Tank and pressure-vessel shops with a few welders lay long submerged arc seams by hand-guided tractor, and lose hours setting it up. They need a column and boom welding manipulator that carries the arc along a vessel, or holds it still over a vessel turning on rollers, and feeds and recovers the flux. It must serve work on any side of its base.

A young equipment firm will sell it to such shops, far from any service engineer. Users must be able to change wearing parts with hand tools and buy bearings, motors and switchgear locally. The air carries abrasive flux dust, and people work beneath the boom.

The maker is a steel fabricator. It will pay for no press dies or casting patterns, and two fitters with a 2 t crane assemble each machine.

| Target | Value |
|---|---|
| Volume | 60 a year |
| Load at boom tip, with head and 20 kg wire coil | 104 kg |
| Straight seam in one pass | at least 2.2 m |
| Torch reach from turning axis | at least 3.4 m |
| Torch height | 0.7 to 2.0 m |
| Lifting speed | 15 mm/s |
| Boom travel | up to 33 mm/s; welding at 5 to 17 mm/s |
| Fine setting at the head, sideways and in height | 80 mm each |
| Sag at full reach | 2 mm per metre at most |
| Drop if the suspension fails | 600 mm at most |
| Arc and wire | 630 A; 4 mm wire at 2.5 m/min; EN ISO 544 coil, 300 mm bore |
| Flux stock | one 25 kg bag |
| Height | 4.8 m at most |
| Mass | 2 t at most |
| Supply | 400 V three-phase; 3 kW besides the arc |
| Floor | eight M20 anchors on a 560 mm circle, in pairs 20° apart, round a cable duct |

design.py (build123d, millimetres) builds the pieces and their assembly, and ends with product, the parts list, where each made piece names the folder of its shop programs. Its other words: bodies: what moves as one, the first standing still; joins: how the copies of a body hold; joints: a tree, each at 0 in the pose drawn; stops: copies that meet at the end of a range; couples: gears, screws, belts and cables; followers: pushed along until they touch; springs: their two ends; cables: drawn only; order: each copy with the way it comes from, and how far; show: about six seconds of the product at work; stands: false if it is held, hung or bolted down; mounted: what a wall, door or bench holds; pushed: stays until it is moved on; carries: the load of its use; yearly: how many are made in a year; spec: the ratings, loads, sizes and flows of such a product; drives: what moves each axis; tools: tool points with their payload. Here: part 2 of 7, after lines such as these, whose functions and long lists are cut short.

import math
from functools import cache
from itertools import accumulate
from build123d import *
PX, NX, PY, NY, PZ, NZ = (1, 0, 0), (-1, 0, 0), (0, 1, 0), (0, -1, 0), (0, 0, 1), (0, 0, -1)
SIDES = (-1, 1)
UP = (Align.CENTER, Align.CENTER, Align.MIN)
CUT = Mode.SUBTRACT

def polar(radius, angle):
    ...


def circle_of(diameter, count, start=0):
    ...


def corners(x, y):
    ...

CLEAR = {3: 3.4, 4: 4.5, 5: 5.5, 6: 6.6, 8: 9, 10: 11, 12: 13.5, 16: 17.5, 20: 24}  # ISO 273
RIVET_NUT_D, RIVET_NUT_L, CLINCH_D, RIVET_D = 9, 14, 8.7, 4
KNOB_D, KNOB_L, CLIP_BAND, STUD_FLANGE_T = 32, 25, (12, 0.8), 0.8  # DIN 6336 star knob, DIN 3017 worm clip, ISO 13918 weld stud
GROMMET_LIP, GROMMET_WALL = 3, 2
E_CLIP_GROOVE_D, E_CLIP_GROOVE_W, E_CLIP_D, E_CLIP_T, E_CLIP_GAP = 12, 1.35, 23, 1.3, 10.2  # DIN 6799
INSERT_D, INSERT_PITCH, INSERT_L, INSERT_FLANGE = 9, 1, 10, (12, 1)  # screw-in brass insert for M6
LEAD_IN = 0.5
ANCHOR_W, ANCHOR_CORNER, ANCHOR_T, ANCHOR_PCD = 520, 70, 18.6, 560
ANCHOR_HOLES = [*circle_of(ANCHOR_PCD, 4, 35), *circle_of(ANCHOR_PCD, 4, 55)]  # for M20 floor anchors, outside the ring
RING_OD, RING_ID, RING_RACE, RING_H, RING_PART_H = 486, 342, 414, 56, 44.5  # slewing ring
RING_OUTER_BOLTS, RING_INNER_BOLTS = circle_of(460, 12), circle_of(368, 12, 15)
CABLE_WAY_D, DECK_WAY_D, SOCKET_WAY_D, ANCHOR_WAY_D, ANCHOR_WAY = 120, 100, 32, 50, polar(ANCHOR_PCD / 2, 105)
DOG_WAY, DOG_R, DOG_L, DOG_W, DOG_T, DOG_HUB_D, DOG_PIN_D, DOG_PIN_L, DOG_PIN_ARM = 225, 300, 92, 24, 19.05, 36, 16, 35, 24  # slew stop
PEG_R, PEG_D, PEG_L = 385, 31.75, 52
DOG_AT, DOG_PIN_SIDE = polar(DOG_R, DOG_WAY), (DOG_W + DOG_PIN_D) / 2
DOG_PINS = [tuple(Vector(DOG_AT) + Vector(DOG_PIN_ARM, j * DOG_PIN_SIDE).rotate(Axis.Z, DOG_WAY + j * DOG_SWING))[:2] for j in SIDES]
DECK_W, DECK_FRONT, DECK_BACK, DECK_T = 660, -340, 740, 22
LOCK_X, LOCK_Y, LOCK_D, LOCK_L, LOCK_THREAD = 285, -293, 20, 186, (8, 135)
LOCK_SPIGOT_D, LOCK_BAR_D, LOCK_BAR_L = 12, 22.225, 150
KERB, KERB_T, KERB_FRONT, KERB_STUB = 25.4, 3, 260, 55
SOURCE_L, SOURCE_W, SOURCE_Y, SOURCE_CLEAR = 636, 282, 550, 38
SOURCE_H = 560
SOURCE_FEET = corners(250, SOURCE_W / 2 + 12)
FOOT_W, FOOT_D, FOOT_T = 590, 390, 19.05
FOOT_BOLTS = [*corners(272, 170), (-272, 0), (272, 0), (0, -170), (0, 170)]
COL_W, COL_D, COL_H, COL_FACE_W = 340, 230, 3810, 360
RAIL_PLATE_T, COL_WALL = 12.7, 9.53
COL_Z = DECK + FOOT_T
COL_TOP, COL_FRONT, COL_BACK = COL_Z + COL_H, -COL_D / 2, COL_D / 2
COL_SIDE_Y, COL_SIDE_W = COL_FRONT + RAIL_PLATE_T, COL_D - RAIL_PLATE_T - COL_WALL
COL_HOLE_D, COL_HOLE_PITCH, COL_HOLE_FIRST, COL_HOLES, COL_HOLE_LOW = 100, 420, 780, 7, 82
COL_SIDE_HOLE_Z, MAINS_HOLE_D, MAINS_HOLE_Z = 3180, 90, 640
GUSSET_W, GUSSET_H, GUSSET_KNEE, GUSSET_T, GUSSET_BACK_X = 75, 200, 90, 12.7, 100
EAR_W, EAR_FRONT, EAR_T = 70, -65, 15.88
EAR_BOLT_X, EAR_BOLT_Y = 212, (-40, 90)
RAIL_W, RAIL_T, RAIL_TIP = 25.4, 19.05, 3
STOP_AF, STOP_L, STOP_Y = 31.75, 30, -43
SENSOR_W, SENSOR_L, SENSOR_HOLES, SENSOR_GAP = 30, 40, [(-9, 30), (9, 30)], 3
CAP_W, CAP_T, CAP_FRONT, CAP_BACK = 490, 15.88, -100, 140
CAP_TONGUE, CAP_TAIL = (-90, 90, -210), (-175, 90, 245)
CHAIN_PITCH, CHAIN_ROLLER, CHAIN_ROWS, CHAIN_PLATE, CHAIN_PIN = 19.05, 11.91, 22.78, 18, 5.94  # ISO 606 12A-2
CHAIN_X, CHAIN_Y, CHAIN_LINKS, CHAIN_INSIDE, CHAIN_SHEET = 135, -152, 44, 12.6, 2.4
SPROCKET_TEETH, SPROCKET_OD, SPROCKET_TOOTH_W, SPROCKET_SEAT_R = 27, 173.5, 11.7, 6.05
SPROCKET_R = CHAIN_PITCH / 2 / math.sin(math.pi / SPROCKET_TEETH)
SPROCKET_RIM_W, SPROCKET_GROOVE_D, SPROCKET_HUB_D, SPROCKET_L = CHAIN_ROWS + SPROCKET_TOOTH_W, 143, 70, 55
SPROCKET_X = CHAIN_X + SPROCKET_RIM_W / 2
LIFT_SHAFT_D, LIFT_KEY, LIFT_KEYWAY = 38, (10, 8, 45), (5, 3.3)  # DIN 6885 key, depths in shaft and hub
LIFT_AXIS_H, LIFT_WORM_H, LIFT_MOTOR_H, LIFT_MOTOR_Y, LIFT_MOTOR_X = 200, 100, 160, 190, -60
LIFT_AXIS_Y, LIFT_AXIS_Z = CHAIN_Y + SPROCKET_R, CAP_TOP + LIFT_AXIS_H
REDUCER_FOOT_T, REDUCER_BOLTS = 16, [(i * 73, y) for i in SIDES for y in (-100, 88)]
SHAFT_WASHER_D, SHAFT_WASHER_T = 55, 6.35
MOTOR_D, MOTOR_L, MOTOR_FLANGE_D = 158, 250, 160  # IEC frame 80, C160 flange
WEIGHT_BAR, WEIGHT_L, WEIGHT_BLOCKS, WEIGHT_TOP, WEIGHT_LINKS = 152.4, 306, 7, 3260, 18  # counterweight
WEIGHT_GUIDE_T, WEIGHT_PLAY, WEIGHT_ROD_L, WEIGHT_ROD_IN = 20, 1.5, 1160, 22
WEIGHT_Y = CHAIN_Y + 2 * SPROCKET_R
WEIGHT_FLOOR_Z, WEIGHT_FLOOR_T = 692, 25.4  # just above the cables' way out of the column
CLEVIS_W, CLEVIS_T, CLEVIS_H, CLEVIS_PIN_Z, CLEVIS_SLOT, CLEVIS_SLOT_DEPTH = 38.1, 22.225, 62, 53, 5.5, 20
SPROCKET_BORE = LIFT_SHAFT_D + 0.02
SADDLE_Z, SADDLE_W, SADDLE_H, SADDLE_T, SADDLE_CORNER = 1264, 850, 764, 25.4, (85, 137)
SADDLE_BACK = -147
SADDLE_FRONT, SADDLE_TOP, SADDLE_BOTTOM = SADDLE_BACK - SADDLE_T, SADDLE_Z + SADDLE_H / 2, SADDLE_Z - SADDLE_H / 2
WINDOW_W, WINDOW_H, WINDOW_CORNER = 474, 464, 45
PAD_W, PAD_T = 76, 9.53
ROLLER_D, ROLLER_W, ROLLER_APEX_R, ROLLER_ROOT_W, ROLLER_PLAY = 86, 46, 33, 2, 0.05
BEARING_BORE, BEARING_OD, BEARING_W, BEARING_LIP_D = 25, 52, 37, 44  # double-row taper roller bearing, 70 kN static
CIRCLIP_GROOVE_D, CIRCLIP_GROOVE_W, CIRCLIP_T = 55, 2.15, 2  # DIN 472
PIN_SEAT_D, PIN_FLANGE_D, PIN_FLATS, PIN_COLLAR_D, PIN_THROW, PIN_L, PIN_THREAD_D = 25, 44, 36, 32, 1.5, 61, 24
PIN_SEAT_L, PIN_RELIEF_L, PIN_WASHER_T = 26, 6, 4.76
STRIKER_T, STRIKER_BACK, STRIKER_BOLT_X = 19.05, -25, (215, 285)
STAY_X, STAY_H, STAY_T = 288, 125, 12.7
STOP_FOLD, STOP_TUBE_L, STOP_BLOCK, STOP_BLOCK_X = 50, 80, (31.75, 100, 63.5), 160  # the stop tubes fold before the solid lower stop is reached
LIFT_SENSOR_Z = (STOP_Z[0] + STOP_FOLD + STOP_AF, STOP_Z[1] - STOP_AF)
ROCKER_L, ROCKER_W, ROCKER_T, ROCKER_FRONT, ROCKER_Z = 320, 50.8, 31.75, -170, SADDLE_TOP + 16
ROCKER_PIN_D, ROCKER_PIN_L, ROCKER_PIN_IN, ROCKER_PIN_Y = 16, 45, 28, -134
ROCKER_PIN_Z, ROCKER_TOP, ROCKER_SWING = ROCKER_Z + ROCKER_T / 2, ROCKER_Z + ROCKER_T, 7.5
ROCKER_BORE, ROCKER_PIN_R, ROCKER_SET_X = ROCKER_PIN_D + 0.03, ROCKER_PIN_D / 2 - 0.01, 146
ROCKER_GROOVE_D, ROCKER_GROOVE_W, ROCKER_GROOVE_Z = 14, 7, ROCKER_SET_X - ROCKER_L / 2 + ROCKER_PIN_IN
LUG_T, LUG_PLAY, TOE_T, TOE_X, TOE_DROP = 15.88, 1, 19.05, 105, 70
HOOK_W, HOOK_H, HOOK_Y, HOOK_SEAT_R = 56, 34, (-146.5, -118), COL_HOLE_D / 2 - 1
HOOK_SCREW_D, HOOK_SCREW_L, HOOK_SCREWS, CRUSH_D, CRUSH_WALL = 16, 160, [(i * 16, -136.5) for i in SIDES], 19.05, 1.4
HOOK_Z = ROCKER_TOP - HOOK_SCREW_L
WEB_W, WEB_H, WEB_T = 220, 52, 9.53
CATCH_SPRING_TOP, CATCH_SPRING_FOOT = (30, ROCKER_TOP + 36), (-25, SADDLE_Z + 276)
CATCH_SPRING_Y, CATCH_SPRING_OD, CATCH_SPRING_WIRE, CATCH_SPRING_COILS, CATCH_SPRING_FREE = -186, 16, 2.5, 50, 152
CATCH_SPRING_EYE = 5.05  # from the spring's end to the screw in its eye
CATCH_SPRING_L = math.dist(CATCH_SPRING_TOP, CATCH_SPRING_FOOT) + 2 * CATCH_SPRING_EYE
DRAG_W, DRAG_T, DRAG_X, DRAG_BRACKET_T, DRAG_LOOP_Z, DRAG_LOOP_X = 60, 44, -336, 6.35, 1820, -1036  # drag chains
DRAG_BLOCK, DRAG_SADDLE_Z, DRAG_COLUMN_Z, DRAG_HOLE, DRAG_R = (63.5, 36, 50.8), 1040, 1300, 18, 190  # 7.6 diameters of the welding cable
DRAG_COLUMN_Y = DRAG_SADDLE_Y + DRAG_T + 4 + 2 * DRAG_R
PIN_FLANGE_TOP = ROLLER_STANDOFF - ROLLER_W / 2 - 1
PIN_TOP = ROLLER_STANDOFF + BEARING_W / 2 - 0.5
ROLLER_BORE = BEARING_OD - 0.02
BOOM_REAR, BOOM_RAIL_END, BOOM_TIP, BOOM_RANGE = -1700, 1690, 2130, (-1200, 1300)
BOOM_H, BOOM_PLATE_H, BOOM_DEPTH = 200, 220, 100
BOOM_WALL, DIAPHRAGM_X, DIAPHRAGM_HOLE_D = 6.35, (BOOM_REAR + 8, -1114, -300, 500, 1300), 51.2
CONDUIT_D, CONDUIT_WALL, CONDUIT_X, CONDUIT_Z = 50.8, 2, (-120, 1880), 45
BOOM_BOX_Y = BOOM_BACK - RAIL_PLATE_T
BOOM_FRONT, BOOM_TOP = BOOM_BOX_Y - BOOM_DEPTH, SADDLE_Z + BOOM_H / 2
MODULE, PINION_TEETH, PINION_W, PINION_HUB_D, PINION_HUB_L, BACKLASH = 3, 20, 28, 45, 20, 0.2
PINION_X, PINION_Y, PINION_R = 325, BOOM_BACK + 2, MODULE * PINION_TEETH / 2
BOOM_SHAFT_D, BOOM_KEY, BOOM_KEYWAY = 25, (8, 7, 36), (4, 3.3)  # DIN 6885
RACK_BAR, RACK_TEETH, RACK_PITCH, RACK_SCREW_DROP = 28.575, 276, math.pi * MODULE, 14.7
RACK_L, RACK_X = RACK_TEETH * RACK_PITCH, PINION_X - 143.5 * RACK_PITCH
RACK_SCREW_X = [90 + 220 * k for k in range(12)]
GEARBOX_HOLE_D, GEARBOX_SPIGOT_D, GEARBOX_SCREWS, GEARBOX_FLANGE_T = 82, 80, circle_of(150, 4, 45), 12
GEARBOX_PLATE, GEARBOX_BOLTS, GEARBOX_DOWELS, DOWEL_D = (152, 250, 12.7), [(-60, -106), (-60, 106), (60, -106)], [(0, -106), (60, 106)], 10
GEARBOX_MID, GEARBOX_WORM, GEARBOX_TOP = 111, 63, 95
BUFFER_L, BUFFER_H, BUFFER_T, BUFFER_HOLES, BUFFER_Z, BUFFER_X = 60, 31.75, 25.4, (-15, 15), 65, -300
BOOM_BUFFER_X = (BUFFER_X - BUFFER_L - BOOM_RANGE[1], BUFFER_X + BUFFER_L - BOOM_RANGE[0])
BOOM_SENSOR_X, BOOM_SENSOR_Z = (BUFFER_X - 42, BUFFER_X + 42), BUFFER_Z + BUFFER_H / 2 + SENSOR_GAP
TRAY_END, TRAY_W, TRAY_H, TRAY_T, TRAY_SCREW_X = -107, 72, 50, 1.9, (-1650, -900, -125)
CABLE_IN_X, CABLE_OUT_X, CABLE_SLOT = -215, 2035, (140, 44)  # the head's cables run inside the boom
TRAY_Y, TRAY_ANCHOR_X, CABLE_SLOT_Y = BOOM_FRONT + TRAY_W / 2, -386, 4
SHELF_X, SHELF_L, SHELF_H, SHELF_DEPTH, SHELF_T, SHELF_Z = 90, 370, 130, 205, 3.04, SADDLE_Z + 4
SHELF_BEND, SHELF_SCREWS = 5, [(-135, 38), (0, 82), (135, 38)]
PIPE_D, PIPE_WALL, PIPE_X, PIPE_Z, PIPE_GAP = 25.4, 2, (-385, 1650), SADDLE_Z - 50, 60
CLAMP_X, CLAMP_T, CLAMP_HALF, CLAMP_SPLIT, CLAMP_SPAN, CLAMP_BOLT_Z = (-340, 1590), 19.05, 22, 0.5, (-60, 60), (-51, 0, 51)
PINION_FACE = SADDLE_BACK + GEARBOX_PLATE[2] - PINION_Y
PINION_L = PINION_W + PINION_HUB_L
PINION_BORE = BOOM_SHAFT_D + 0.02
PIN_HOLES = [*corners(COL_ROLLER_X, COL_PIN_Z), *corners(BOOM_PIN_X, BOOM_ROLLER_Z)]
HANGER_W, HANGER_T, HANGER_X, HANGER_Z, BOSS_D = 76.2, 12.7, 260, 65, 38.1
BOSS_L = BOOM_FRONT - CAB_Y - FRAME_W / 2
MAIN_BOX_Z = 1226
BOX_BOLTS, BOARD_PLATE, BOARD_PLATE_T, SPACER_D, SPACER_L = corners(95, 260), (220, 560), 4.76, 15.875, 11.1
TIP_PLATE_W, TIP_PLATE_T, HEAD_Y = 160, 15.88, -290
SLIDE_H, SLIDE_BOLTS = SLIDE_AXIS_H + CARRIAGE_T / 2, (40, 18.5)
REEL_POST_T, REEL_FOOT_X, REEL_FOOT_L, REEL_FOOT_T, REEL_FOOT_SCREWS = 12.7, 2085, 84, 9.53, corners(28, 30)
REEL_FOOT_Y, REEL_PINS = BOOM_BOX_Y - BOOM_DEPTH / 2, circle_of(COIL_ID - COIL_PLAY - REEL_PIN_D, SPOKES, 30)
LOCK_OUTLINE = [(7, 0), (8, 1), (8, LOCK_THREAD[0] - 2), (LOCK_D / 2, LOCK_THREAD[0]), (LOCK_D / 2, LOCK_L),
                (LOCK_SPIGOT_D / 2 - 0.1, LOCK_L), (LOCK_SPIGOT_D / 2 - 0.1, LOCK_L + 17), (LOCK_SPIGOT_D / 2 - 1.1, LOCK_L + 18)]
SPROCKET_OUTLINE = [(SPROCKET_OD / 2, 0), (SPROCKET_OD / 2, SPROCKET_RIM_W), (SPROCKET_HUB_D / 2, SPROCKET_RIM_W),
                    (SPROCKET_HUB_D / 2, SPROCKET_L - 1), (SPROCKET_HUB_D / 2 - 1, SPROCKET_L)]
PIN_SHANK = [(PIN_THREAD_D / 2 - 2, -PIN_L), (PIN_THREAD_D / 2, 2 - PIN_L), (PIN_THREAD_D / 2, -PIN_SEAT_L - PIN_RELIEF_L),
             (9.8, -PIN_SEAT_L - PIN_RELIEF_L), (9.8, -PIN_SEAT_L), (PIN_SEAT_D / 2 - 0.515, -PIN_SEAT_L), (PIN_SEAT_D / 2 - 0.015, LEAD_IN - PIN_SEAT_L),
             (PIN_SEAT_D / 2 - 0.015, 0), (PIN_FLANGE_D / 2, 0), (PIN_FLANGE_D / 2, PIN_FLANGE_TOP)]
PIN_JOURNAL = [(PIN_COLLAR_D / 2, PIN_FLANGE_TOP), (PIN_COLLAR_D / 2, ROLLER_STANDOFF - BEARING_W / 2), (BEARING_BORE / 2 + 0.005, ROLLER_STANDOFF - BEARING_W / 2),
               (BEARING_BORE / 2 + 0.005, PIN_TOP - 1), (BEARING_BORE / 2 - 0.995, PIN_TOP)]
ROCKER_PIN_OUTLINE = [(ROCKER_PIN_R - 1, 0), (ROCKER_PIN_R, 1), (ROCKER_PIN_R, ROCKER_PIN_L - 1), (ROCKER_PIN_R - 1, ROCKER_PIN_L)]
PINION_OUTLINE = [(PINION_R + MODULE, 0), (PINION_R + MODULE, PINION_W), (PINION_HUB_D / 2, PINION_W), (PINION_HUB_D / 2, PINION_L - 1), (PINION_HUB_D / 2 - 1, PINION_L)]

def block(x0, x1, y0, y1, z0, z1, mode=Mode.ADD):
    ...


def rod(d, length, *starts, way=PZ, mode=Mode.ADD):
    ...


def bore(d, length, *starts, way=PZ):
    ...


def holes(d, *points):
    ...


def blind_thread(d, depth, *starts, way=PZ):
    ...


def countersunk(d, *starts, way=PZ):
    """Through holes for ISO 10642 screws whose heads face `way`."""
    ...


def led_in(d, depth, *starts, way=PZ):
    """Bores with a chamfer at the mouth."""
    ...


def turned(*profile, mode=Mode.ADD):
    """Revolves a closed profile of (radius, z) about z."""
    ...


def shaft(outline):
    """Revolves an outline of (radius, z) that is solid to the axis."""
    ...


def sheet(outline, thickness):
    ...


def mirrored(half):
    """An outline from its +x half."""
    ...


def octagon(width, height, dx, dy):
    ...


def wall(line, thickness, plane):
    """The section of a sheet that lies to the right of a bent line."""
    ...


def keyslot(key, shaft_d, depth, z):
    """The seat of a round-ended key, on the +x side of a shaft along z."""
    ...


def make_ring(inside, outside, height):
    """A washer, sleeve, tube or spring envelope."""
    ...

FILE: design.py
def make_weld_stud():
    with BuildPart() as p:
        shaft([(3.75, 0), (3.75, STUD_FLANGE_T), (3, STUD_FLANGE_T), (3, 12)])
    return p.part


@cache
def make_hose_clip(d):
    """Drawn shut on a hose along z, with its worm toward +x."""
    width, t = CLIP_BAND
    with BuildPart() as p:
        rod(d + 2 * t, width, (0, 0, -width / 2))
        block(d / 2 - 2, d / 2 + 10, -9, 9, -width / 2, width / 2)
        rod(8, 15, (d / 2 + 5.5, 0, 0), way=PY)
        holes(d)
    return p.part


def bearing_race(gap):
    """The line between the two rings of a roller's bearing, whose rows of tapers stand back to back."""
    return [(19 + gap, -BEARING_W / 2), (19 + gap, 2 - BEARING_W / 2), (16.5 + gap, 0), (19 + gap, BEARING_W / 2 - 2), (19 + gap, BEARING_W / 2)]


def make_bearing_ring(d, gap):
    with BuildPart() as p:
        turned(*bearing_race(gap), (d / 2, BEARING_W / 2), (d / 2, -BEARING_W / 2))
    return p.part


def make_rivet():
    """As set, through a grip of its own diameter."""
    with BuildPart() as p:
        shaft([(1.5, -RIVET_D - 2), (3.5, -RIVET_D - 0.5), (3.5, -RIVET_D), (RIVET_D / 2, -RIVET_D), (RIVET_D / 2, 0), (3.5, 0), (3.5, 0.5), (1.5, 2)])
    return p.part


def make_clinch_nut():
    with BuildPart() as p:
        shaft([(CLINCH_D / 2, -0.9), (CLINCH_D / 2, 0), (5.5, 0), (5.5, 4)])
        holes(6)
    return p.part


def make_o_ring(inside, cord):
    with BuildPart() as p:
        Torus((inside + cord) / 2, cord / 2)
    return p.part


def make_key(key):
    with BuildPart() as p:
        with BuildSketch():
            SlotOverall(key[2], key[0])
        extrude(amount=key[1])
    return p.part


def make_circlip():
    with BuildPart() as p:
        rod(CIRCLIP_GROOVE_D, CIRCLIP_T)
        holes(46.5)
        block(0, CIRCLIP_GROOVE_D, -6, 6, 0, CIRCLIP_T, CUT)
    return p.part


def make_e_clip():
    """Open toward +x."""
    with BuildPart() as p:
        rod(E_CLIP_D, E_CLIP_T)
        holes(E_CLIP_GROOVE_D)
        block(0, E_CLIP_D, -E_CLIP_GAP / 2, E_CLIP_GAP / 2, 0, E_CLIP_T, CUT)
    return p.part


def make_insert():
    """Gives a clamping screw a metal thread in laminate; its flange bears on z = 0."""
    flange, t = INSERT_FLANGE
    with BuildPart() as p:
        shaft([(INSERT_D / 2, -INSERT_L), (INSERT_D / 2, 0), (flange / 2, 0), (flange / 2, t)])
        holes(6)
    return p.part


def make_grommet(length, width, t):
    """Lines a hole or slot in a wall that lies between z = 0 and z = t."""
    with BuildPart() as p:
        for grow, z, height, mode in ((GROMMET_LIP, -GROMMET_WALL, GROMMET_WALL, Mode.ADD), (0, 0, t, Mode.ADD), (GROMMET_LIP, t, GROMMET_WALL, Mode.ADD),
                                      (-GROMMET_WALL, -GROMMET_WALL, t + 2 * GROMMET_WALL, CUT)):
            with BuildSketch(Plane.XY.offset(z)):
                if length > width:
                    SlotOverall(length + 2 * grow, width + 2 * grow)
                else:
                    Circle(width / 2 + grow)
            extrude(amount=height, mode=mode)
    return p.part


def make_sensor():
    """Inductive limit switch; it senses at y = 0."""
    with BuildPart() as p:
        block(-SENSOR_W / 2, SENSOR_W / 2, 0, SENSOR_L, 0, SENSOR_W)
        chamfer(p.edges().filter_by(Axis.Y), 2)
        holes(CLEAR[4], *SENSOR_HOLES)
    return p.part


def make_drag_end():
    """End bracket of a drag chain; the chain leaves along +y."""
    with BuildPart() as p:
        block(-DRAG_W / 2, DRAG_W / 2, -12, 50, 0, DRAG_T + 4)
        block(-DRAG_W / 2 + 5, DRAG_W / 2 - 5, -12, 50, 3, DRAG_T + 4, CUT)
        countersunk(4, *[(i * DRAG_HOLE, 0, 3) for i in SIDES])
    return p.part


# ================================================================ base
def make_anchor_flange():
    with BuildPart() as p:
        with BuildSketch():
            RectangleRounded(ANCHOR_W, ANCHOR_W, ANCHOR_CORNER)
        extrude(amount=ANCHOR_T)
        holes(CABLE_WAY_D)
        holes(CLEAR[20], *ANCHOR_HOLES)
        holes(12, *RING_OUTER_BOLTS, DOG_AT)
        led_in(DOG_PIN_D - 0.03, ANCHOR_T, *[(x, y, ANCHOR_T) for x, y in DOG_PINS], way=NZ)
    return p.part


def make_stop_dog():
    """The platform's peg throws it over against one of two pins, so that the column makes one whole turn and no more."""
    with BuildPart() as p:
        with BuildSketch():
            Circle(DOG_HUB_D / 2)
            Rectangle(DOG_L, DOG_W, align=(Align.MIN, Align.CENTER))
        extrude(amount=DOG_T)
        holes(DOG_PIN_D + 0.03)
    return p.part


def make_slew_peg():
    with BuildPart() as p:
        rod(PEG_D, PEG_L)
    return p.part


def make_slewing_ring_outer():
    r, mid = RING_RACE / 2, RING_H / 2
    with BuildPart() as p:
        turned((r + 1.5, 0), (RING_OD / 2, 0), (RING_OD / 2, RING_PART_H), (r + 1.5, RING_PART_H), (r + 1.5, mid + 8.6), (r + 10.1, mid), (r + 1.5, mid - 8.6))
        holes(CLEAR[12], *RING_OUTER_BOLTS)
    return p.part


def make_slewing_ring_inner():
    r, mid, low = RING_RACE / 2, RING_H / 2, RING_H - RING_PART_H
    with BuildPart() as p:
        turned((RING_ID / 2, low), (r, low), (r, mid - 10), (r + 10, mid), (r, mid + 10), (r, RING_H), (RING_ID / 2, RING_H))
        holes(12, *RING_INNER_BOLTS)
    return p.part


def make_platform():
    with BuildPart() as p:
        block(-DECK_W / 2, DECK_W / 2, DECK_FRONT, DECK_BACK, 0, DECK_T)
        holes(DECK_WAY_D)
        holes(SOCKET_WAY_D, RING_OUTER_BOLTS[3])  # slewing brings each ring bolt under this hole
        holes(ANCHOR_WAY_D, ANCHOR_WAY)  # and each floor anchor under this one
        countersunk(12, *[(x, y, DECK_T) for x, y in RING_INNER_BOLTS])
        holes(16, *FOOT_BOLTS)
        holes(LOCK_D, *[(i * LOCK_X, LOCK_Y) for i in SIDES])
        holes(10, *[(x, SOURCE_Y + y) for x, y in SOURCE_FEET])
    return p.part


def make_lock_screw():
    with BuildPart() as p:
        shaft(LOCK_OUTLINE)
    return p.part


def make_lock_bar():
    with BuildPart() as p:
        rod(LOCK_BAR_D, LOCK_BAR_L, (0, 0, -LOCK_BAR_L / 2))
        bore(LOCK_SPIGOT_D, LOCK_BAR_D, (-LOCK_BAR_D / 2, 0, 0), way=PX)
    return p.part


def make_kerb(length):
    """Angle of the frame round the power source."""
    with BuildPart() as p:
        sheet([(0, 0), (KERB, 0), (KERB, KERB_T), (KERB_T, KERB_T), (KERB_T, KERB), (0, KERB)], length)
    return p.part


def make_power_source():
    x, y, top = SOURCE_L / 2, SOURCE_W / 2 - 2, SOURCE_CLEAR + SOURCE_H - 2
    with BuildPart() as p:
        block(-x, x, -y, y, SOURCE_CLEAR, top)
        for skid in sorted({foot[0] for foot in SOURCE_FEET}):
            block(skid - 20, skid + 20, -y, y, 0, SOURCE_CLEAR)
            block(skid - 20, skid + 20, -y - 23, y + 23, 0, 4)
        holes(CLEAR[10], *SOURCE_FEET)
        with BuildSketch(Plane.YZ.offset(-x)):  # two fan grilles
            with Locations((0, 160), (0, 370)):
                Circle(92)
                Circle(26, mode=CUT)
                for angle in (0, 45, 90, 135):
                    Rectangle(190, 9, rotation=angle, mode=CUT)
        extrude(amount=14, mode=CUT)
        rod(44, 24, (x, -70, 120), (x, 70, 120), way=PX)  # welding terminals
        rod(26, 16, (x, -70, 420), (x, 70, 420), (x, 0, 220), (x, 70, 300), way=PX)
        block(x - 3, x, -100, 100, 470, 540, CUT)
        rod(36, 22, (-x, 80, 540), way=NX)
        rod(12, 4, *[(sx, -y, sz) for sx in (-280, 0, 280) for sz in (75, 520)], way=NY)
    return p.part


def make_power_source_cover():
    x, y, top = SOURCE_L / 2 - 6, SOURCE_W / 2, SOURCE_CLEAR + SOURCE_H
    with BuildPart() as p:
        block(-x, x, -y, y, SOURCE_CLEAR, top)
        block(-x, x, 2 - y, y - 2, SOURCE_CLEAR, top - 2, CUT)
        bore(12, 2, *[(sx, -y, sz) for sx in (-280, 0, 280) for sz in (75, 520)], way=PY)
    return p.part


# ================================================================ column
def make_column_foot():
    with BuildPart() as p:
        Box(FOOT_W, FOOT_D, FOOT_T, align=UP)
        fillet(p.edges().filter_by(Axis.Z), 12)
        holes(CABLE_WAY_D)
        holes(CLEAR[16], *FOOT_BOLTS)
    return p.part


def make_column_front():
    """The fall arrest hook drops into the row of holes."""
    with BuildPart() as p:
        block(-COL_FACE_W / 2, COL_FACE_W / 2, 0, COL_H, 0, RAIL_PLATE_T)
        holes(COL_HOLE_D, (0, COL_HOLE_LOW), *[(0, COL_HOLE_FIRST + k * COL_HOLE_PITCH) for k in range(COL_HOLES)])
    return p.part


def make_column_left():
    with BuildPart() as p:
        block(COL_SIDE_Y, COL_SIDE_Y + COL_SIDE_W, 0, COL_H, 0, COL_WALL)
        holes(COL_HOLE_D, (0, COL_SIDE_HOLE_Z - COL_Z))
    return p.part


def make_column_right():
    with BuildPart() as p:
        block(COL_SIDE_Y, COL_SIDE_Y + COL_SIDE_W, 0, COL_H, 0, COL_WALL)
        holes(4, *[(STRIKER_BACK + SENSOR_GAP + v, z + u - COL_Z) for z in LIFT_SENSOR_Z for u, v in SENSOR_HOLES])
    return p.part


def make_column_back():
    with BuildPart() as p:
        block(-COL_W / 2, COL_W / 2, 0, COL_H, 0, COL_WALL)
        holes(MAINS_HOLE_D, (0, MAINS_HOLE_Z - COL_Z))
        holes(8, *[(x, MAIN_BOX_Z + y - COL_Z) for x, y in BOX_BOLTS])
    return p.part


def make_rail(length):
    """Flat bar with two 45 degree running faces. Like a crane rail it stays unhardened: a roller presses 850 MPa at full reach and load, and a flank dents at 1400."""
    with BuildPart() as p:
        block(0, length, 0, RAIL_W, -RAIL_T / 2, RAIL_T / 2)
        chamfer(p.edges().filter_by(Axis.X).group_by(Axis.Y)[-1], (RAIL_T - RAIL_TIP) / 2)
    return p.part


def make_gusset():
    with BuildPart() as p:
        sheet([(0, 0), (GUSSET_W, 0), (GUSSET_W, GUSSET_KNEE), (18, GUSSET_H), (0, GUSSET_H)], GUSSET_T)
    return p.part


def make_column_ear():
    with BuildPart() as p:
        block(0, EAR_W, EAR_FRONT, COL_BACK, 0, EAR_T)
        holes(CLEAR[12], *[(EAR_BOLT_X - COL_W / 2, y) for y in EAR_BOLT_Y])
    return p.part


def make_lift_stop():
    with BuildPart() as p:
        with BuildSketch():
            RegularPolygon(STOP_AF / 2, 6, major_radius=False)
        extrude(amount=STOP_L)
    return p.part


def make_stop_block():
    """Stands out from the column's front, under the saddle's lower edge, and carries a stop tube."""
    with BuildPart() as p:
        Box(*STOP_BLOCK, align=UP)
    return p.part


def make_stop_tube():
    """Folds under the falling saddle or counterweight."""
    return make_ring(CRUSH_D - 2 * CRUSH_WALL, CRUSH_D, STOP_TUBE_L)


def make_weight_floor():
    """Keeps a falling counterweight off the cables."""
    with BuildPart() as p:
        Box(COL_W - 2 * COL_WALL, COL_SIDE_W, WEIGHT_FLOOR_T, align=UP)
    return p.part


def make_drag_bracket():
    """Stands out from the column's side and carries the fixed end of the upright drag chain; the cables rise in front of it."""
    root, tip, front, back = -COL_W / 2, DRAG_X - DRAG_BLOCK[0] / 2, DRAG_COLUMN_Y, DRAG_COLUMN_Y + DRAG_BLOCK[2]
    with BuildPart() as p:
        sheet([(root, COL_BACK - 80), (root, COL_BACK), (root - 70, back), (tip, back), (tip, front), (DRAG_X + 40, front)], COL_WALL)
    return p.part


def make_drag_block():
    """Carries one end of the upright drag chain."""
    with BuildPart() as p:
        Box(*DRAG_BLOCK, align=UP)
        blind_thread(4, 11, *[(i * DRAG_HOLE, 0, DRAG_BLOCK[2]) for i in SIDES], way=NZ)
    return p.part


# ================================================================ lift drive
def make_drive_plate():
    with BuildPart() as p:
        with BuildSketch() as plan:
            for x0, x1, y0, y1 in ((-CAP_W / 2, CAP_W / 2, CAP_FRONT, CAP_BACK), (*CAP_TONGUE, 0), (*CAP_TAIL[:2], 0, CAP_TAIL[2])):
                with Locations((x0, y0)):
                    Rectangle(x1 - x0, y1 - y0, align=Align.MIN)
            fillet(plan.vertices(), 10)
            with Locations(*[(i * CHAIN_X, WEIGHT_Y) for i in SIDES]):  # the chains go down to the counterweight
                RectangleRounded(64, 44, 10, mode=CUT)
        extrude(amount=CAP_T)
        holes(CLEAR[12], *[(i * EAR_BOLT_X, y) for i in SIDES for y in EAR_BOLT_Y])
        holes(12, *[(x, LIFT_AXIS_Y + y) for x, y in REDUCER_BOLTS])
    return p.part


def make_lift_reducer():
    """Double worm reducer, 60 and 100 mm centres; the origin lies under its output shaft.

    A clutch between the two worms slips at 1150 N m of output, so a snagged boom can't break the drive; the second worm locks itself.
    """
    with BuildPart() as p:
        with BuildSketch(Plane.YZ):
            Polygon((-100, 0), (102, 0), (102, 250), (55, 302), (-55, 302), (-100, 275), align=None)
            fillet(vertices().filter_by_position(Axis.Y, 200, 400), 22)
        extrude(amount=55, both=True)
        block(-88, 88, -120, 106, 0, REDUCER_FOOT_T)
        holes(CLEAR[12], *REDUCER_BOLTS)
        for fin in (-42, -21, 0, 21, 42):
            block(fin - 3, fin + 3, -108, -100, 158, 262)
        rod(96, 14, (0, -100, LIFT_WORM_H), way=NY)  # worm bearing cover
        rod(44, 22, (0, -100, LIFT_WORM_H), way=NY)
        rod(13, 20, *[(x, -100, LIFT_WORM_H + z) for x, z in circle_of(76, 4, 45)], way=NY)
        rod(20, 9, (0, -100, 34), way=NY)  # drain plug
        rod(24, 20, (0, 0, 302))  # breather
        rod(132, 160, (-80, 0, LIFT_AXIS_H), way=PX)  # output bearing covers
        rod(72, 184, (-92, 0, LIFT_AXIS_H), way=PX)
        rod(14, 174, *[(-87, y, LIFT_AXIS_H + z) for y, z in circle_of(106, 6)], way=PX)
        rod(110, 50, (0, 100, LIFT_WORM_H), way=PY)  # first stage
        rod(118, 90, (0, LIFT_MOTOR_Y - 45, LIFT_WORM_H), way=PY)
        rod(76, 130, (LIFT_MOTOR_X + 10, LIFT_MOTOR_Y, LIFT_MOTOR_H), way=PX)
        rod(MOTOR_FLANGE_D, 12, (LIFT_MOTOR_X, LIFT_MOTOR_Y, LIFT_MOTOR_H), way=PX)
        bore(45.02, 184, (-92, 0, LIFT_AXIS_H), way=PX)
        bore(70.02, 100.02, (-50.01, 0, LIFT_AXIS_H), way=PX)
    return p.part


def make_lift_shaft():
    """The reducer's double-ended output shaft."""
    end, shoulder = SPROCKET_X - 1, SPROCKET_X - SPROCKET_L
    with BuildPart() as p:
        shaft([(35, 0), (35, 50), (22.5, 50), (22.5, shoulder), (LIFT_SHAFT_D / 2, shoulder), (LIFT_SHAFT_D / 2, end - 1), (LIFT_SHAFT_D / 2 - 1, end)])
        keyslot(LIFT_KEY, LIFT_SHAFT_D, LIFT_KEYWAY[0], SPROCKET_X - SPROCKET_L / 2)
        bore(12, 30, (0, 0, end), way=NZ)
        mirror(about=Plane.XY)
    return p.part


def make_motor(feet):
    """Finned three-phase motor with its flange at z = 0, feet toward +y and terminal box toward +x."""
    r, cowl = MOTOR_D / 2, 158
    with BuildPart() as p:
        with BuildSketch(Plane.XY.offset(22)):
            Circle(r - 14)
            with PolarLocations(r - 9, 24):
                Rectangle(16, 4)
        extrude(amount=cowl - 22)
        shaft([(MOTOR_FLANGE_D / 2, 0), (MOTOR_FLANGE_D / 2, 10), (r - 22, 10), (r - 14, 22)])
        shaft([(r, cowl), (r, MOTOR_L - 42), (r - 3, MOTOR_L - 38), (r - 3, MOTOR_L - 24), (r - 9, MOTOR_L - 9), (r - 22, MOTOR_L)])
        with BuildSketch(Plane.XY.offset(MOTOR_L)):  # fan grille
            with Locations(*[(x, y) for x in range(-42, 43, 14) for y in range(-42, 43, 14) if math.hypot(x, y) < 46]):
                Rectangle(10, 10)
        extrude(amount=-5, mode=CUT)
        for i in SIDES if feet else ():
            block(i * 40, i * 50, 45, r + 1, 35, 150)
            block(i * 40, i * 76, r - 8, r + 1, 35, 150)
        block(r - 20, r + 38, -42, 42, 45, 130)
    return p.part


def sprocket_gap():
    """One tooth gap about the x axis: the tip point, the flank's middle, the seat's end and its bottom, for y < 0."""
    here, next_ = Vector(SPROCKET_R, 0), Vector(*polar(SPROCKET_R, -360 / SPROCKET_TEETH))
    flank = CHAIN_PITCH - SPROCKET_SEAT_R
    tip_angle = math.degrees(math.acos((SPROCKET_R**2 + (SPROCKET_OD / 2) ** 2 - flank**2) / (SPROCKET_R * SPROCKET_OD)))
    tip, seat = Vector(*polar(SPROCKET_OD / 2, tip_angle - 360 / SPROCKET_TEETH)), here + (next_ - here).normalized() * SPROCKET_SEAT_R
    middle = next_ + (tip + seat - 2 * next_).normalized() * flank
    return [(v.X, v.Y) for v in (tip, middle, seat, Vector(SPROCKET_R - SPROCKET_SEAT_R, 0))]


def make_sprocket():
    tip, middle, seat, bottom = sprocket_gap()
    tip2, middle2, seat2 = [(x, -y) for x, y in (tip, middle, seat)]
    with BuildPart() as p:
        shaft(SPROCKET_OUTLINE)
        turned((SPROCKET_GROOVE_D / 2, SPROCKET_TOOTH_W), (SPROCKET_OD, SPROCKET_TOOTH_W), (SPROCKET_OD, CHAIN_ROWS), (SPROCKET_GROOVE_D / 2, CHAIN_ROWS), mode=CUT)
        with BuildSketch(mode=Mode.PRIVATE) as gap:
            with BuildLine():
                ThreePointArc(tip, middle, seat)
                ThreePointArc(seat, bottom, seat2)
                ThreePointArc(seat2, middle2, tip2)
                Polyline(tip2, (SPROCKET_OD / 2 + 5, 0), tip)
            make_face()
        with BuildSketch():
            with PolarLocations(0, SPROCKET_TEETH):
                add(gap.sketch)
        extrude(amount=SPROCKET_RIM_W, mode=CUT)
        led_in(SPROCKET_BORE, SPROCKET_L, (0, 0, SPROCKET_L), way=NZ)
        block(0, LIFT_SHAFT_D / 2 + LIFT_KEYWAY[1], -LIFT_KEY[0] / 2, LIFT_KEY[0] / 2, 0, SPROCKET_L, CUT)
    return p.part


def make_shaft_washer():
    return make_ring(CLEAR[12], SHAFT_WASHER_D, SHAFT_WASHER_T)


def make_chain_anchor():
    """Two tongues that take the pin of the chain's connecting link."""
    with BuildPart() as p:
        Box(CLEVIS_W, CLEVIS_T, CLEVIS_H, align=UP)
        block(-CLEVIS_SLOT / 2, CLEVIS_SLOT / 2, -CLEVIS_T, CLEVIS_T, CLEVIS_H - CLEVIS_SLOT_DEPTH, CLEVIS_H, CUT)
        bore(6, CLEVIS_W, (-CLEVIS_W / 2, 0, CLEVIS_PIN_Z), way=PX)
        blind_thread(12, 27)
    return p.part


def make_lift_chain(links):
    inner = CHAIN_ROWS / 2 - CHAIN_INSIDE / 2, CHAIN_ROWS / 2 + CHAIN_INSIDE / 2
    outer = inner[1] + 2 * CHAIN_SHEET
    with BuildSketch() as link:
        with Locations((0, 0), (0, CHAIN_PITCH)):
            Circle(CHAIN_PLATE / 2 - 0.5)
        Rectangle(CHAIN_ROLLER, CHAIN_PITCH, align=(Align.CENTER, Align.MIN))
    with BuildPart() as p:
        for first, start, end in ((0, 0, inner[0] - CHAIN_SHEET), (1, inner[0] - CHAIN_SHEET, inner[0]), (1, inner[1], outer - CHAIN_SHEET), (0, outer - CHAIN_SHEET, outer)):
            with BuildSketch(Plane.YZ.offset(start)):
                with Locations(*[(0, k * CHAIN_PITCH) for k in range(first, links, 2)]):
                    add(link.sketch)
            extrude(amount=end - start)
        rod(CHAIN_ROLLER, CHAIN_INSIDE, *[(inner[0], 0, k * CHAIN_PITCH) for k in range(1, links + 1)], way=PX)
        rod(CHAIN_PIN, outer + 1.5, *[(0, 0, k * CHAIN_PITCH) for k in range(links + 1)], way=PX)
        mirror(about=Plane.YZ)
    return p.part


def make_weight_block():
    with BuildPart() as p:
        Box(WEIGHT_L, WEIGHT_BAR, WEIGHT_BAR, align=UP)
        holes(16, *[(i * CHAIN_X, 0) for i in SIDES])
    return p.part


def make_weight_guide():
    """Slides in the column's bore; the notch clears the fall arrest hook."""
    x, front, back = COL_W / 2 - COL_WALL - WEIGHT_PLAY, COL_SIDE_Y + WEIGHT_PLAY - WEIGHT_Y, COL_BACK - COL_WALL - WEIGHT_PLAY - WEIGHT_Y
    with BuildPart() as p:
        sheet(mirrored([(60, front + 20), (70, front), (x - 10, front), (x, front + 10), (x, back - 10), (x - 10, back), (115, back), (110, back - 5)]), WEIGHT_GUIDE_T)
        holes(CLEAR[12], *[(i * CHAIN_X, 0) for i in SIDES])
    return p.part


# ================================================================ saddle
def make_saddle_plate():
    with BuildPart() as p:
        with BuildSketch() as plan:
            Polygon(*octagon(SADDLE_W, SADDLE_H, *SADDLE_CORNER), align=None)
            Polygon(*octagon(WINDOW_W, WINDOW_H, WINDOW_CORNER, WINDOW_CORNER), align=None, mode=CUT)
            fillet(plan.vertices(), 20)
        extrude(amount=SADDLE_T)
        holes(PIN_SEAT_D, *PIN_HOLES)
        holes(GEARBOX_HOLE_D, (PINION_X, 0))
        led_in(DOWEL_D - 0.03, SADDLE_T, *[(PINION_X + x, z, 0) for x, z in GEARBOX_DOWELS])
        holes(10, *[(PINION_X + x, z) for x, z in GEARBOX_BOLTS], *[(BUFFER_X + x, BUFFER_Z) for x in BUFFER_HOLES])
        blind_thread(4, 12, *[(x + u, BOOM_SENSOR_Z + v, SADDLE_T) for x in BOOM_SENSOR_X for u, v in SENSOR_HOLES], way=NZ)
        holes(8, (CATCH_SPRING_FOOT[0], CATCH_SPRING_FOOT[1] - SADDLE_Z))
        for j in SIDES:
            blind_thread(10, 24, *[(i * x, j * SADDLE_H / 2, SADDLE_T / 2) for i in SIDES for x in STRIKER_BOLT_X], way=(0, -j, 0))
    return p.part


def make_roller_pad():
    with BuildPart() as p:
        Box(PAD_W, PAD_W, PAD_T, align=UP)
        fillet(p.edges().filter_by(Axis.Z), 8)
        holes(PIN_SEAT_D)
    return p.part


def roller_outline(stock=0):
    """The rim with its 90 degree groove; `stock` is left on the flanks for grinding."""
    r, w, apex = ROLLER_D / 2, ROLLER_W / 2, ROLLER_APEX_R + stock * math.sqrt(2)
    half = [(apex + ROLLER_ROOT_W / 2, ROLLER_ROOT_W / 2), (r, r - apex), (r, w - 1.5), (r - 1.5, w)]
    return [*[(x, -z) for x, z in reversed(half)], *half]


def make_guide_roller():
    with BuildPart() as p:
        shaft(roller_outline())
        holes(BEARING_LIP_D)
        bore(ROLLER_BORE, ROLLER_W, (0, 0, -BEARING_W / 2))
        bore(CIRCLIP_GROOVE_D, CIRCLIP_GROOVE_W, (0, 0, BEARING_W / 2))
        chamfer(p.edges().filter_by(GeomType.CIRCLE).group_by(Axis.Z)[-1].sort_by(SortBy.RADIUS)[0], LEAD_IN)
    return p.part


def make_roller_pin():
    """Turning the pin by its flats sets the roller against the rail."""
    with BuildPart(mode=Mode.PRIVATE) as journal:
        shaft(PIN_JOURNAL)
        blind_thread(10, 18, (0, 0, PIN_TOP), way=NZ)
    with BuildPart() as p:
        shaft(PIN_SHANK)
        for j in SIDES:
            block(-PIN_FLANGE_D, PIN_FLANGE_D, j * PIN_FLATS / 2, j * PIN_FLANGE_D, 3, PIN_FLANGE_TOP, CUT)
        with Locations((PIN_THROW, 0)):
            add(journal.part)
    return p.part


def make_pin_washer():
    return make_ring(CLEAR[10], PIN_COLLAR_D, PIN_WASHER_T)


def make_striker():
    """Reaches round the rail to the lift stops and limit switches."""
    inner, clear = COL_W / 2 + 6, COL_FACE_W / 2 + RAIL_W + 10
    with BuildPart() as p:
        sheet([(195, SADDLE_FRONT), (305, SADDLE_FRONT), (305, STRIKER_BACK - 10), (295, STRIKER_BACK), (inner, STRIKER_BACK),
               (inner, -70), (clear, -85), (clear, -130), (195, SADDLE_BACK + 5)], STRIKER_T)
        holes(CLEAR[10], *[(x, SADDLE_BACK - SADDLE_T / 2) for x in STRIKER_BOLT_X])
    return p.part


def make_striker_stay():
    """Bears on the saddle's back, so that a stop doesn't pry the striker off its bolts."""
    reach = STRIKER_BACK - 10 - SADDLE_BACK
    with BuildPart() as p:
        sheet([(0, 0), (reach, 0), (reach, 15), (15, STAY_H), (0, STAY_H)], STAY_T)
    return p.part


def make_drag_arm():
    """Lies on the upper left striker and carries the boom's drag chain."""
    y = SADDLE_BACK - SADDLE_T / 2
    with BuildPart() as p:
        sheet([(-197, y + 16), (-350, y + 16), (-350, TRAY_Y - 36), (-305, TRAY_Y - 36), (-197, y - 20)], DRAG_BRACKET_T)
        holes(CLEAR[10], *[(-x, y) for x in STRIKER_BOLT_X])
        holes(4, *[(DRAG_X, TRAY_Y + i * DRAG_HOLE) for i in SIDES])
    return p.part

def make_rocker_lug():
    """Drawn about the rocker's pin; it stands on the saddle's top edge and laps its face."""
    front, foot = SADDLE_FRONT - ROCKER_PIN_Y, SADDLE_TOP - ROCKER_PIN_Z
    with BuildPart() as p:
        sheet([(front - 14, foot - 40), (front, foot - 40), (front, foot), (4, foot), (15, foot + 12), (15, 10), (5, 20), (front, 20), (front - 14, 6)], LUG_T)
        for z, way in ((0, PZ), (LUG_T, NZ)):
            led_in(ROCKER_BORE, LUG_T, (0, 0, z), way=way)
    return p.part


def make_rocker_beam():
    with BuildPart() as p:
        block(-ROCKER_L / 2, ROCKER_L / 2, ROCKER_FRONT, ROCKER_FRONT + ROCKER_W, 0, ROCKER_T)
        holes(CLEAR[12], *[(i * CHAIN_X, CHAIN_Y) for i in SIDES])
        led_in(HOOK_SCREW_D + 0.03, ROCKER_T, *[(x, y, ROCKER_T) for x, y in HOOK_SCREWS], way=NZ)
        blind_thread(12, 23, (0, ROCKER_FRONT, ROCKER_T / 2), way=PY)
        for i in SIDES:
            led_in(ROCKER_BORE, ROCKER_PIN_IN + 1, (i * ROCKER_L / 2, ROCKER_PIN_Y, ROCKER_T / 2), way=(-i, 0, 0))
            bore(6, ROCKER_T / 2, (i * ROCKER_SET_X, ROCKER_PIN_Y, ROCKER_T), way=NZ)
    return p.part


def make_rocker_pin():
    """Pushed in by hand through its lug; the set screw stands in the groove, so the pin can't work out."""
    low, high = ROCKER_GROOVE_Z - ROCKER_GROOVE_W / 2, ROCKER_GROOVE_Z + ROCKER_GROOVE_W / 2
    with BuildPart() as p:
        shaft(ROCKER_PIN_OUTLINE)
        turned((ROCKER_GROOVE_D / 2, low), (ROCKER_PIN_D, low), (ROCKER_PIN_D, high), (ROCKER_GROOVE_D / 2, high), mode=CUT)
    return p.part


def make_rocker_toe():
    """Drawn about the rocker's pin. The chains hold its leg against the saddle; its toe ends the swing."""
    back, toe, top = SADDLE_BACK - ROCKER_PIN_Y, ROCKER_FRONT - ROCKER_PIN_Y, -ROCKER_T / 2
    swing, edge = math.radians(ROCKER_SWING), SADDLE_TOP - ROCKER_PIN_Z
    toe_z = (edge - toe * math.sin(swing)) / math.cos(swing)
    with BuildPart() as p:
        sheet([(toe, top), (toe, toe_z), (back, toe_z), (back, -TOE_DROP), (back + 20, -TOE_DROP), (14, top)], TOE_T)
    return p.part


def make_catch_hook():
    """Hangs on two shoulder screws that slide in the rocker; its round underside seats in a hole of the column."""
    with BuildPart() as p:
        block(-HOOK_W / 2, HOOK_W / 2, *HOOK_Y, -HOOK_H, 0)
        rod(2 * HOOK_SEAT_R, HOOK_Y[1] - HOOK_Y[0], (0, HOOK_Y[0], HOOK_SEAT_R - HOOK_H), way=PY, mode=Mode.INTERSECT)
        blind_thread(12, 21, *[(x, y, 0) for x, y in HOOK_SCREWS], way=NZ)
    return p.part


def make_crush_tube():
    return make_ring(CRUSH_D - 2 * CRUSH_WALL, CRUSH_D, ROCKER_Z - HOOK_Z)


def make_rocker_web():
    with BuildPart() as p:
        sheet(mirrored([(WEB_W / 2, 0), (WEB_W / 2 - 8, WEB_H)]), WEB_T)
        holes(8, (CATCH_SPRING_TOP[0], CATCH_SPRING_TOP[1] - ROCKER_TOP))
    return p.part


def make_catch_spring():
    with BuildPart() as p:
        rod(CATCH_SPRING_OD, CATCH_SPRING_L)
        holes(CATCH_SPRING_OD - 2 * CATCH_SPRING_WIRE)
        bore(8.1, CATCH_SPRING_OD, *[(0, -CATCH_SPRING_OD / 2, z) for z in (CATCH_SPRING_EYE, CATCH_SPRING_L - CATCH_SPRING_EYE)], way=PY)
    return p.part


def make_buffer():
    """Solid stop of the boom's travel."""
    with BuildPart() as p:
        Box(BUFFER_L, BUFFER_H, BUFFER_T, align=UP)
        countersunk(10, *[(x, 0, BUFFER_T) for x in BUFFER_HOLES])
    return p.part


def make_boom_gearbox():
    """Helical worm gearbox with its output flange at z = 0 and its motor toward +y."""
    with BuildPart() as p:
        block(-72, 102, -72, 72, -GEARBOX_MID - 51, -GEARBOX_MID + 51)
        fillet(p.edges().filter_by(Axis.Z), 24)
        shaft([(50, -GEARBOX_MID + 51), (50, -GEARBOX_FLANGE_T), (90, -GEARBOX_FLANGE_T), (90, 0), (GEARBOX_SPIGOT_D / 2, 0), (GEARBOX_SPIGOT_D / 2, 3), (GEARBOX_SPIGOT_D / 2 - 1, 4)])
        bore(10, GEARBOX_FLANGE_T, *GEARBOX_SCREWS, way=NZ)
        rod(80, GEARBOX_TOP + 78, (GEARBOX_WORM, -80, -GEARBOX_MID), way=PY)
        rod(MOTOR_FLANGE_D, 10, (GEARBOX_WORM, GEARBOX_TOP, -GEARBOX_MID), way=NY)
        rod(90, 8, (0, 0, -GEARBOX_MID - 51), way=NZ)
        bore(30.1, 155, (0, 0, 4), way=NZ)
        bore(44.2, 60.2, (0, 0, -GEARBOX_MID - 30.1))
    return p.part


def make_gearbox_plate():
    """Centres the gearbox by its spigot; two dowels in the saddle set the pinion's mesh, and its bolts stand clear of the housing."""
    with BuildPart() as p:
        with BuildSketch():
            RectangleRounded(*GEARBOX_PLATE[:2], 10)
        extrude(amount=GEARBOX_PLATE[2])
        holes(GEARBOX_SPIGOT_D + 0.05)
        holes(CLEAR[10], *GEARBOX_BOLTS)
        holes(DOWEL_D + 0.03, *GEARBOX_DOWELS)
        countersunk(10, *[(x, y, GEARBOX_PLATE[2]) for x, y in GEARBOX_SCREWS])
    return p.part


def make_boom_shaft():
    shoulder = PINION_FACE - PINION_L
    with BuildPart() as p:
        shaft([(15, -150), (15, -GEARBOX_MID - 30), (22, -GEARBOX_MID - 30), (22, -GEARBOX_MID + 30), (15, -GEARBOX_MID + 30), (15, shoulder),
               (BOOM_SHAFT_D / 2, shoulder), (BOOM_SHAFT_D / 2, PINION_FACE - 2), (BOOM_SHAFT_D / 2 - 1, PINION_FACE - 1)])
        keyslot(BOOM_KEY, BOOM_SHAFT_D, BOOM_KEYWAY[0], PINION_FACE - PINION_L / 2)
    return p.part


def make_pinion():
    """Involute teeth of 20 degrees pressure angle."""
    base, root = PINION_R * math.cos(math.radians(20)), PINION_R - 1.25 * MODULE

    def involute(r):
        return math.degrees(math.tan(math.acos(base / r)) - math.acos(base / r))

    half = math.degrees((RACK_PITCH - BACKLASH) / 4 / PINION_R) + involute(PINION_R)
    radii = [base + (PINION_R + MODULE - base) * (k / 5) ** 1.5 for k in range(6)]
    flanks = [[polar(r, j * (half - involute(r))) for r in radii] for j in SIDES]
    with BuildPart() as p:
        shaft(PINION_OUTLINE[2:])
        with BuildSketch(mode=Mode.PRIVATE) as tooth:
            with BuildLine():
                for j, flank in zip(SIDES, flanks):
                    Spline(*flank)
                    Polyline(flank[0], polar(root + 0.8, j * (half + 0.3)), polar(root, j * (half + 2)), (root - 2, 0))
                ThreePointArc(flanks[0][-1], (PINION_R + MODULE, 0), flanks[1][-1])
            make_face()
        with BuildSketch():
            Circle(root)
            with PolarLocations(0, PINION_TEETH):
                add(tooth.sketch)
        extrude(amount=PINION_W)
        led_in(PINION_BORE, PINION_L, (0, 0, PINION_L), way=NZ)
        block(0, BOOM_SHAFT_D / 2 + BOOM_KEYWAY[1], -BOOM_KEY[0] / 2, BOOM_KEY[0] / 2, 0, PINION_L, CUT)
        bore(6, PINION_HUB_D, (0, 0, PINION_W + PINION_HUB_L / 2), way=PY)
    return p.part


# ================================================================ boom
def make_boom_rail_plate():
    half = [(BOOM_REAR, BOOM_PLATE_H / 2), (BOOM_RAIL_END, BOOM_PLATE_H / 2), (BOOM_RAIL_END + 10, BOOM_H / 2), (BOOM_TIP, BOOM_H / 2)]
    with BuildPart() as p:
        sheet([*half, *[(x, -y) for x, y in reversed(half)]], RAIL_PLATE_T)
        holes(8, *[(RACK_X + x, -PINION_R - RACK_SCREW_DROP) for x in RACK_SCREW_X])
        holes(10, *[(x + u, BUFFER_Z) for x in BOOM_BUFFER_X for u in BUFFER_HOLES])
    return p.part


def make_boom_front():
    with BuildPart() as p:
        block(BOOM_REAR, BOOM_TIP, -BOOM_H / 2, BOOM_H / 2, 0, BOOM_WALL)
        holes(6, *[(SHELF_X + x, SHELF_Z + z - SADDLE_Z) for x, z in SHELF_SCREWS])
    return p.part


def boom_flange(slot_x):
    block(BOOM_REAR, BOOM_TIP, BOOM_FRONT + BOOM_WALL, BOOM_BOX_Y, 0, BOOM_WALL)
    with BuildSketch() as way:
        with Locations((slot_x, TRAY_Y + CABLE_SLOT_Y)):
            SlotOverall(*CABLE_SLOT)
    extrude(way.sketch, amount=BOOM_WALL, mode=CUT)


def make_boom_bottom():
    with BuildPart() as p:
        boom_flange(CABLE_OUT_X)
    return p.part


def make_boom_top():
    with BuildPart() as p:
        boom_flange(CABLE_IN_X)
        holes(6, *[(x, TRAY_Y) for x in TRAY_SCREW_X], *[(REEL_FOOT_X + x, REEL_FOOT_Y + y) for x, y in REEL_FOOT_SCREWS])
        holes(4, *[(TRAY_ANCHOR_X, TRAY_Y + i * DRAG_HOLE) for i in SIDES])
    return p.part


def make_diaphragm():
    with BuildPart() as p:
        sheet(octagon(BOOM_DEPTH - BOOM_WALL, BOOM_H - 2 * BOOM_WALL, 8, 8), BOOM_WALL)
        holes(DIAPHRAGM_HOLE_D, (0, CONDUIT_Z))
    return p.part


def make_conduit():
    """Leads the head's cables through the diaphragms, so that they can be drawn in and changed."""
    return make_ring(CONDUIT_D - 2 * CONDUIT_WALL, CONDUIT_D, CONDUIT_X[1] - CONDUIT_X[0])


def make_tip_plate():
    with BuildPart() as p:
        Box(TIP_PLATE_W, BOOM_H + 16, TIP_PLATE_T, align=UP)
        fillet(p.edges().filter_by(Axis.Z), 8)
        holes(8, *corners(*reversed(SLIDE_BOLTS)))
    return p.part


def make_hanger_boss():
    with BuildPart() as p:
        rod(BOSS_D, BOSS_L)
        blind_thread(12, 26, (0, 0, BOSS_L), way=NZ)
    return p.part


def make_rack():
    """Drawn with its pitch line on the x axis."""
    slope, half = math.tan(math.radians(20)), (RACK_PITCH + BACKLASH) / 4
    with BuildPart() as p:
        block(0, RACK_L, -RACK_BAR / 2, RACK_BAR / 2, MODULE - RACK_BAR, MODULE)
        with BuildSketch(Plane.XZ):
            with Locations(*[((k + 0.5) * RACK_PITCH, 0) for k in range(RACK_TEETH)]):
                Polygon(*mirrored([(half - 1.25 * MODULE * slope, -1.25 * MODULE), (half + MODULE * slope, MODULE)]), align=None)
        extrude(amount=RACK_BAR, both=True, mode=CUT)
        countersunk(8, *[(x, RACK_BAR / 2, -RACK_SCREW_DROP) for x in RACK_SCREW_X], way=PY)
    return p.part


def make_chain_tray():
    y = TRAY_W / 2 - TRAY_T
    with BuildPart() as p:
        extrude(wall([(-y, TRAY_H, 0), (-y, TRAY_T, TRAY_T), (y, TRAY_T, TRAY_T), (y, TRAY_H, 0)], TRAY_T, Plane.YZ.offset(BOOM_REAR)), amount=TRAY_END - BOOM_REAR, dir=PX)
        holes(CLEAR[6], *[(x, 0) for x in TRAY_SCREW_X])
        holes(CLEAR[4], *[(TRAY_ANCHOR_X, i * DRAG_HOLE) for i in SIDES])
        with BuildSketch():
            with Locations((CABLE_IN_X, CABLE_SLOT_Y)):
                SlotOverall(*CABLE_SLOT)
        extrude(amount=TRAY_T, mode=CUT)
    return p.part


def make_shelf():
    """Carries the welding controller; its back lies on z = 0."""
    with BuildPart() as p:
        extrude(wall([(SHELF_T, SHELF_DEPTH, 0), (SHELF_T, SHELF_T, SHELF_BEND), (SHELF_H, SHELF_T, 0)], SHELF_T, Plane.YZ), amount=SHELF_L / 2, both=True)
        holes(CLEAR[6], *SHELF_SCREWS)
    return p.part


def make_boom_pipe():
    return make_ring(PIPE_D - 2 * PIPE_WALL, PIPE_D, PIPE_X[1] - PIPE_X[0])


def clamp_half(screw_hole):
    """One half of a twin clamp; the pipes lie on x = 0."""
    block(CLAMP_SPLIT, CLAMP_HALF, *CLAMP_SPAN, 0, CLAMP_T)
    holes(PIPE_D, *[(0, j * PIPE_GAP / 2) for j in SIDES])
    bore(screw_hole, CLAMP_HALF, *[(0, z, CLAMP_T / 2) for z in CLAMP_BOLT_Z], way=PX)


def make_pipe_seat():
    with BuildPart() as p:
        clamp_half(6)
    return p.part


def make_pipe_clamp():
    with BuildPart() as p:
        clamp_half(CLEAR[6])
    return p.part
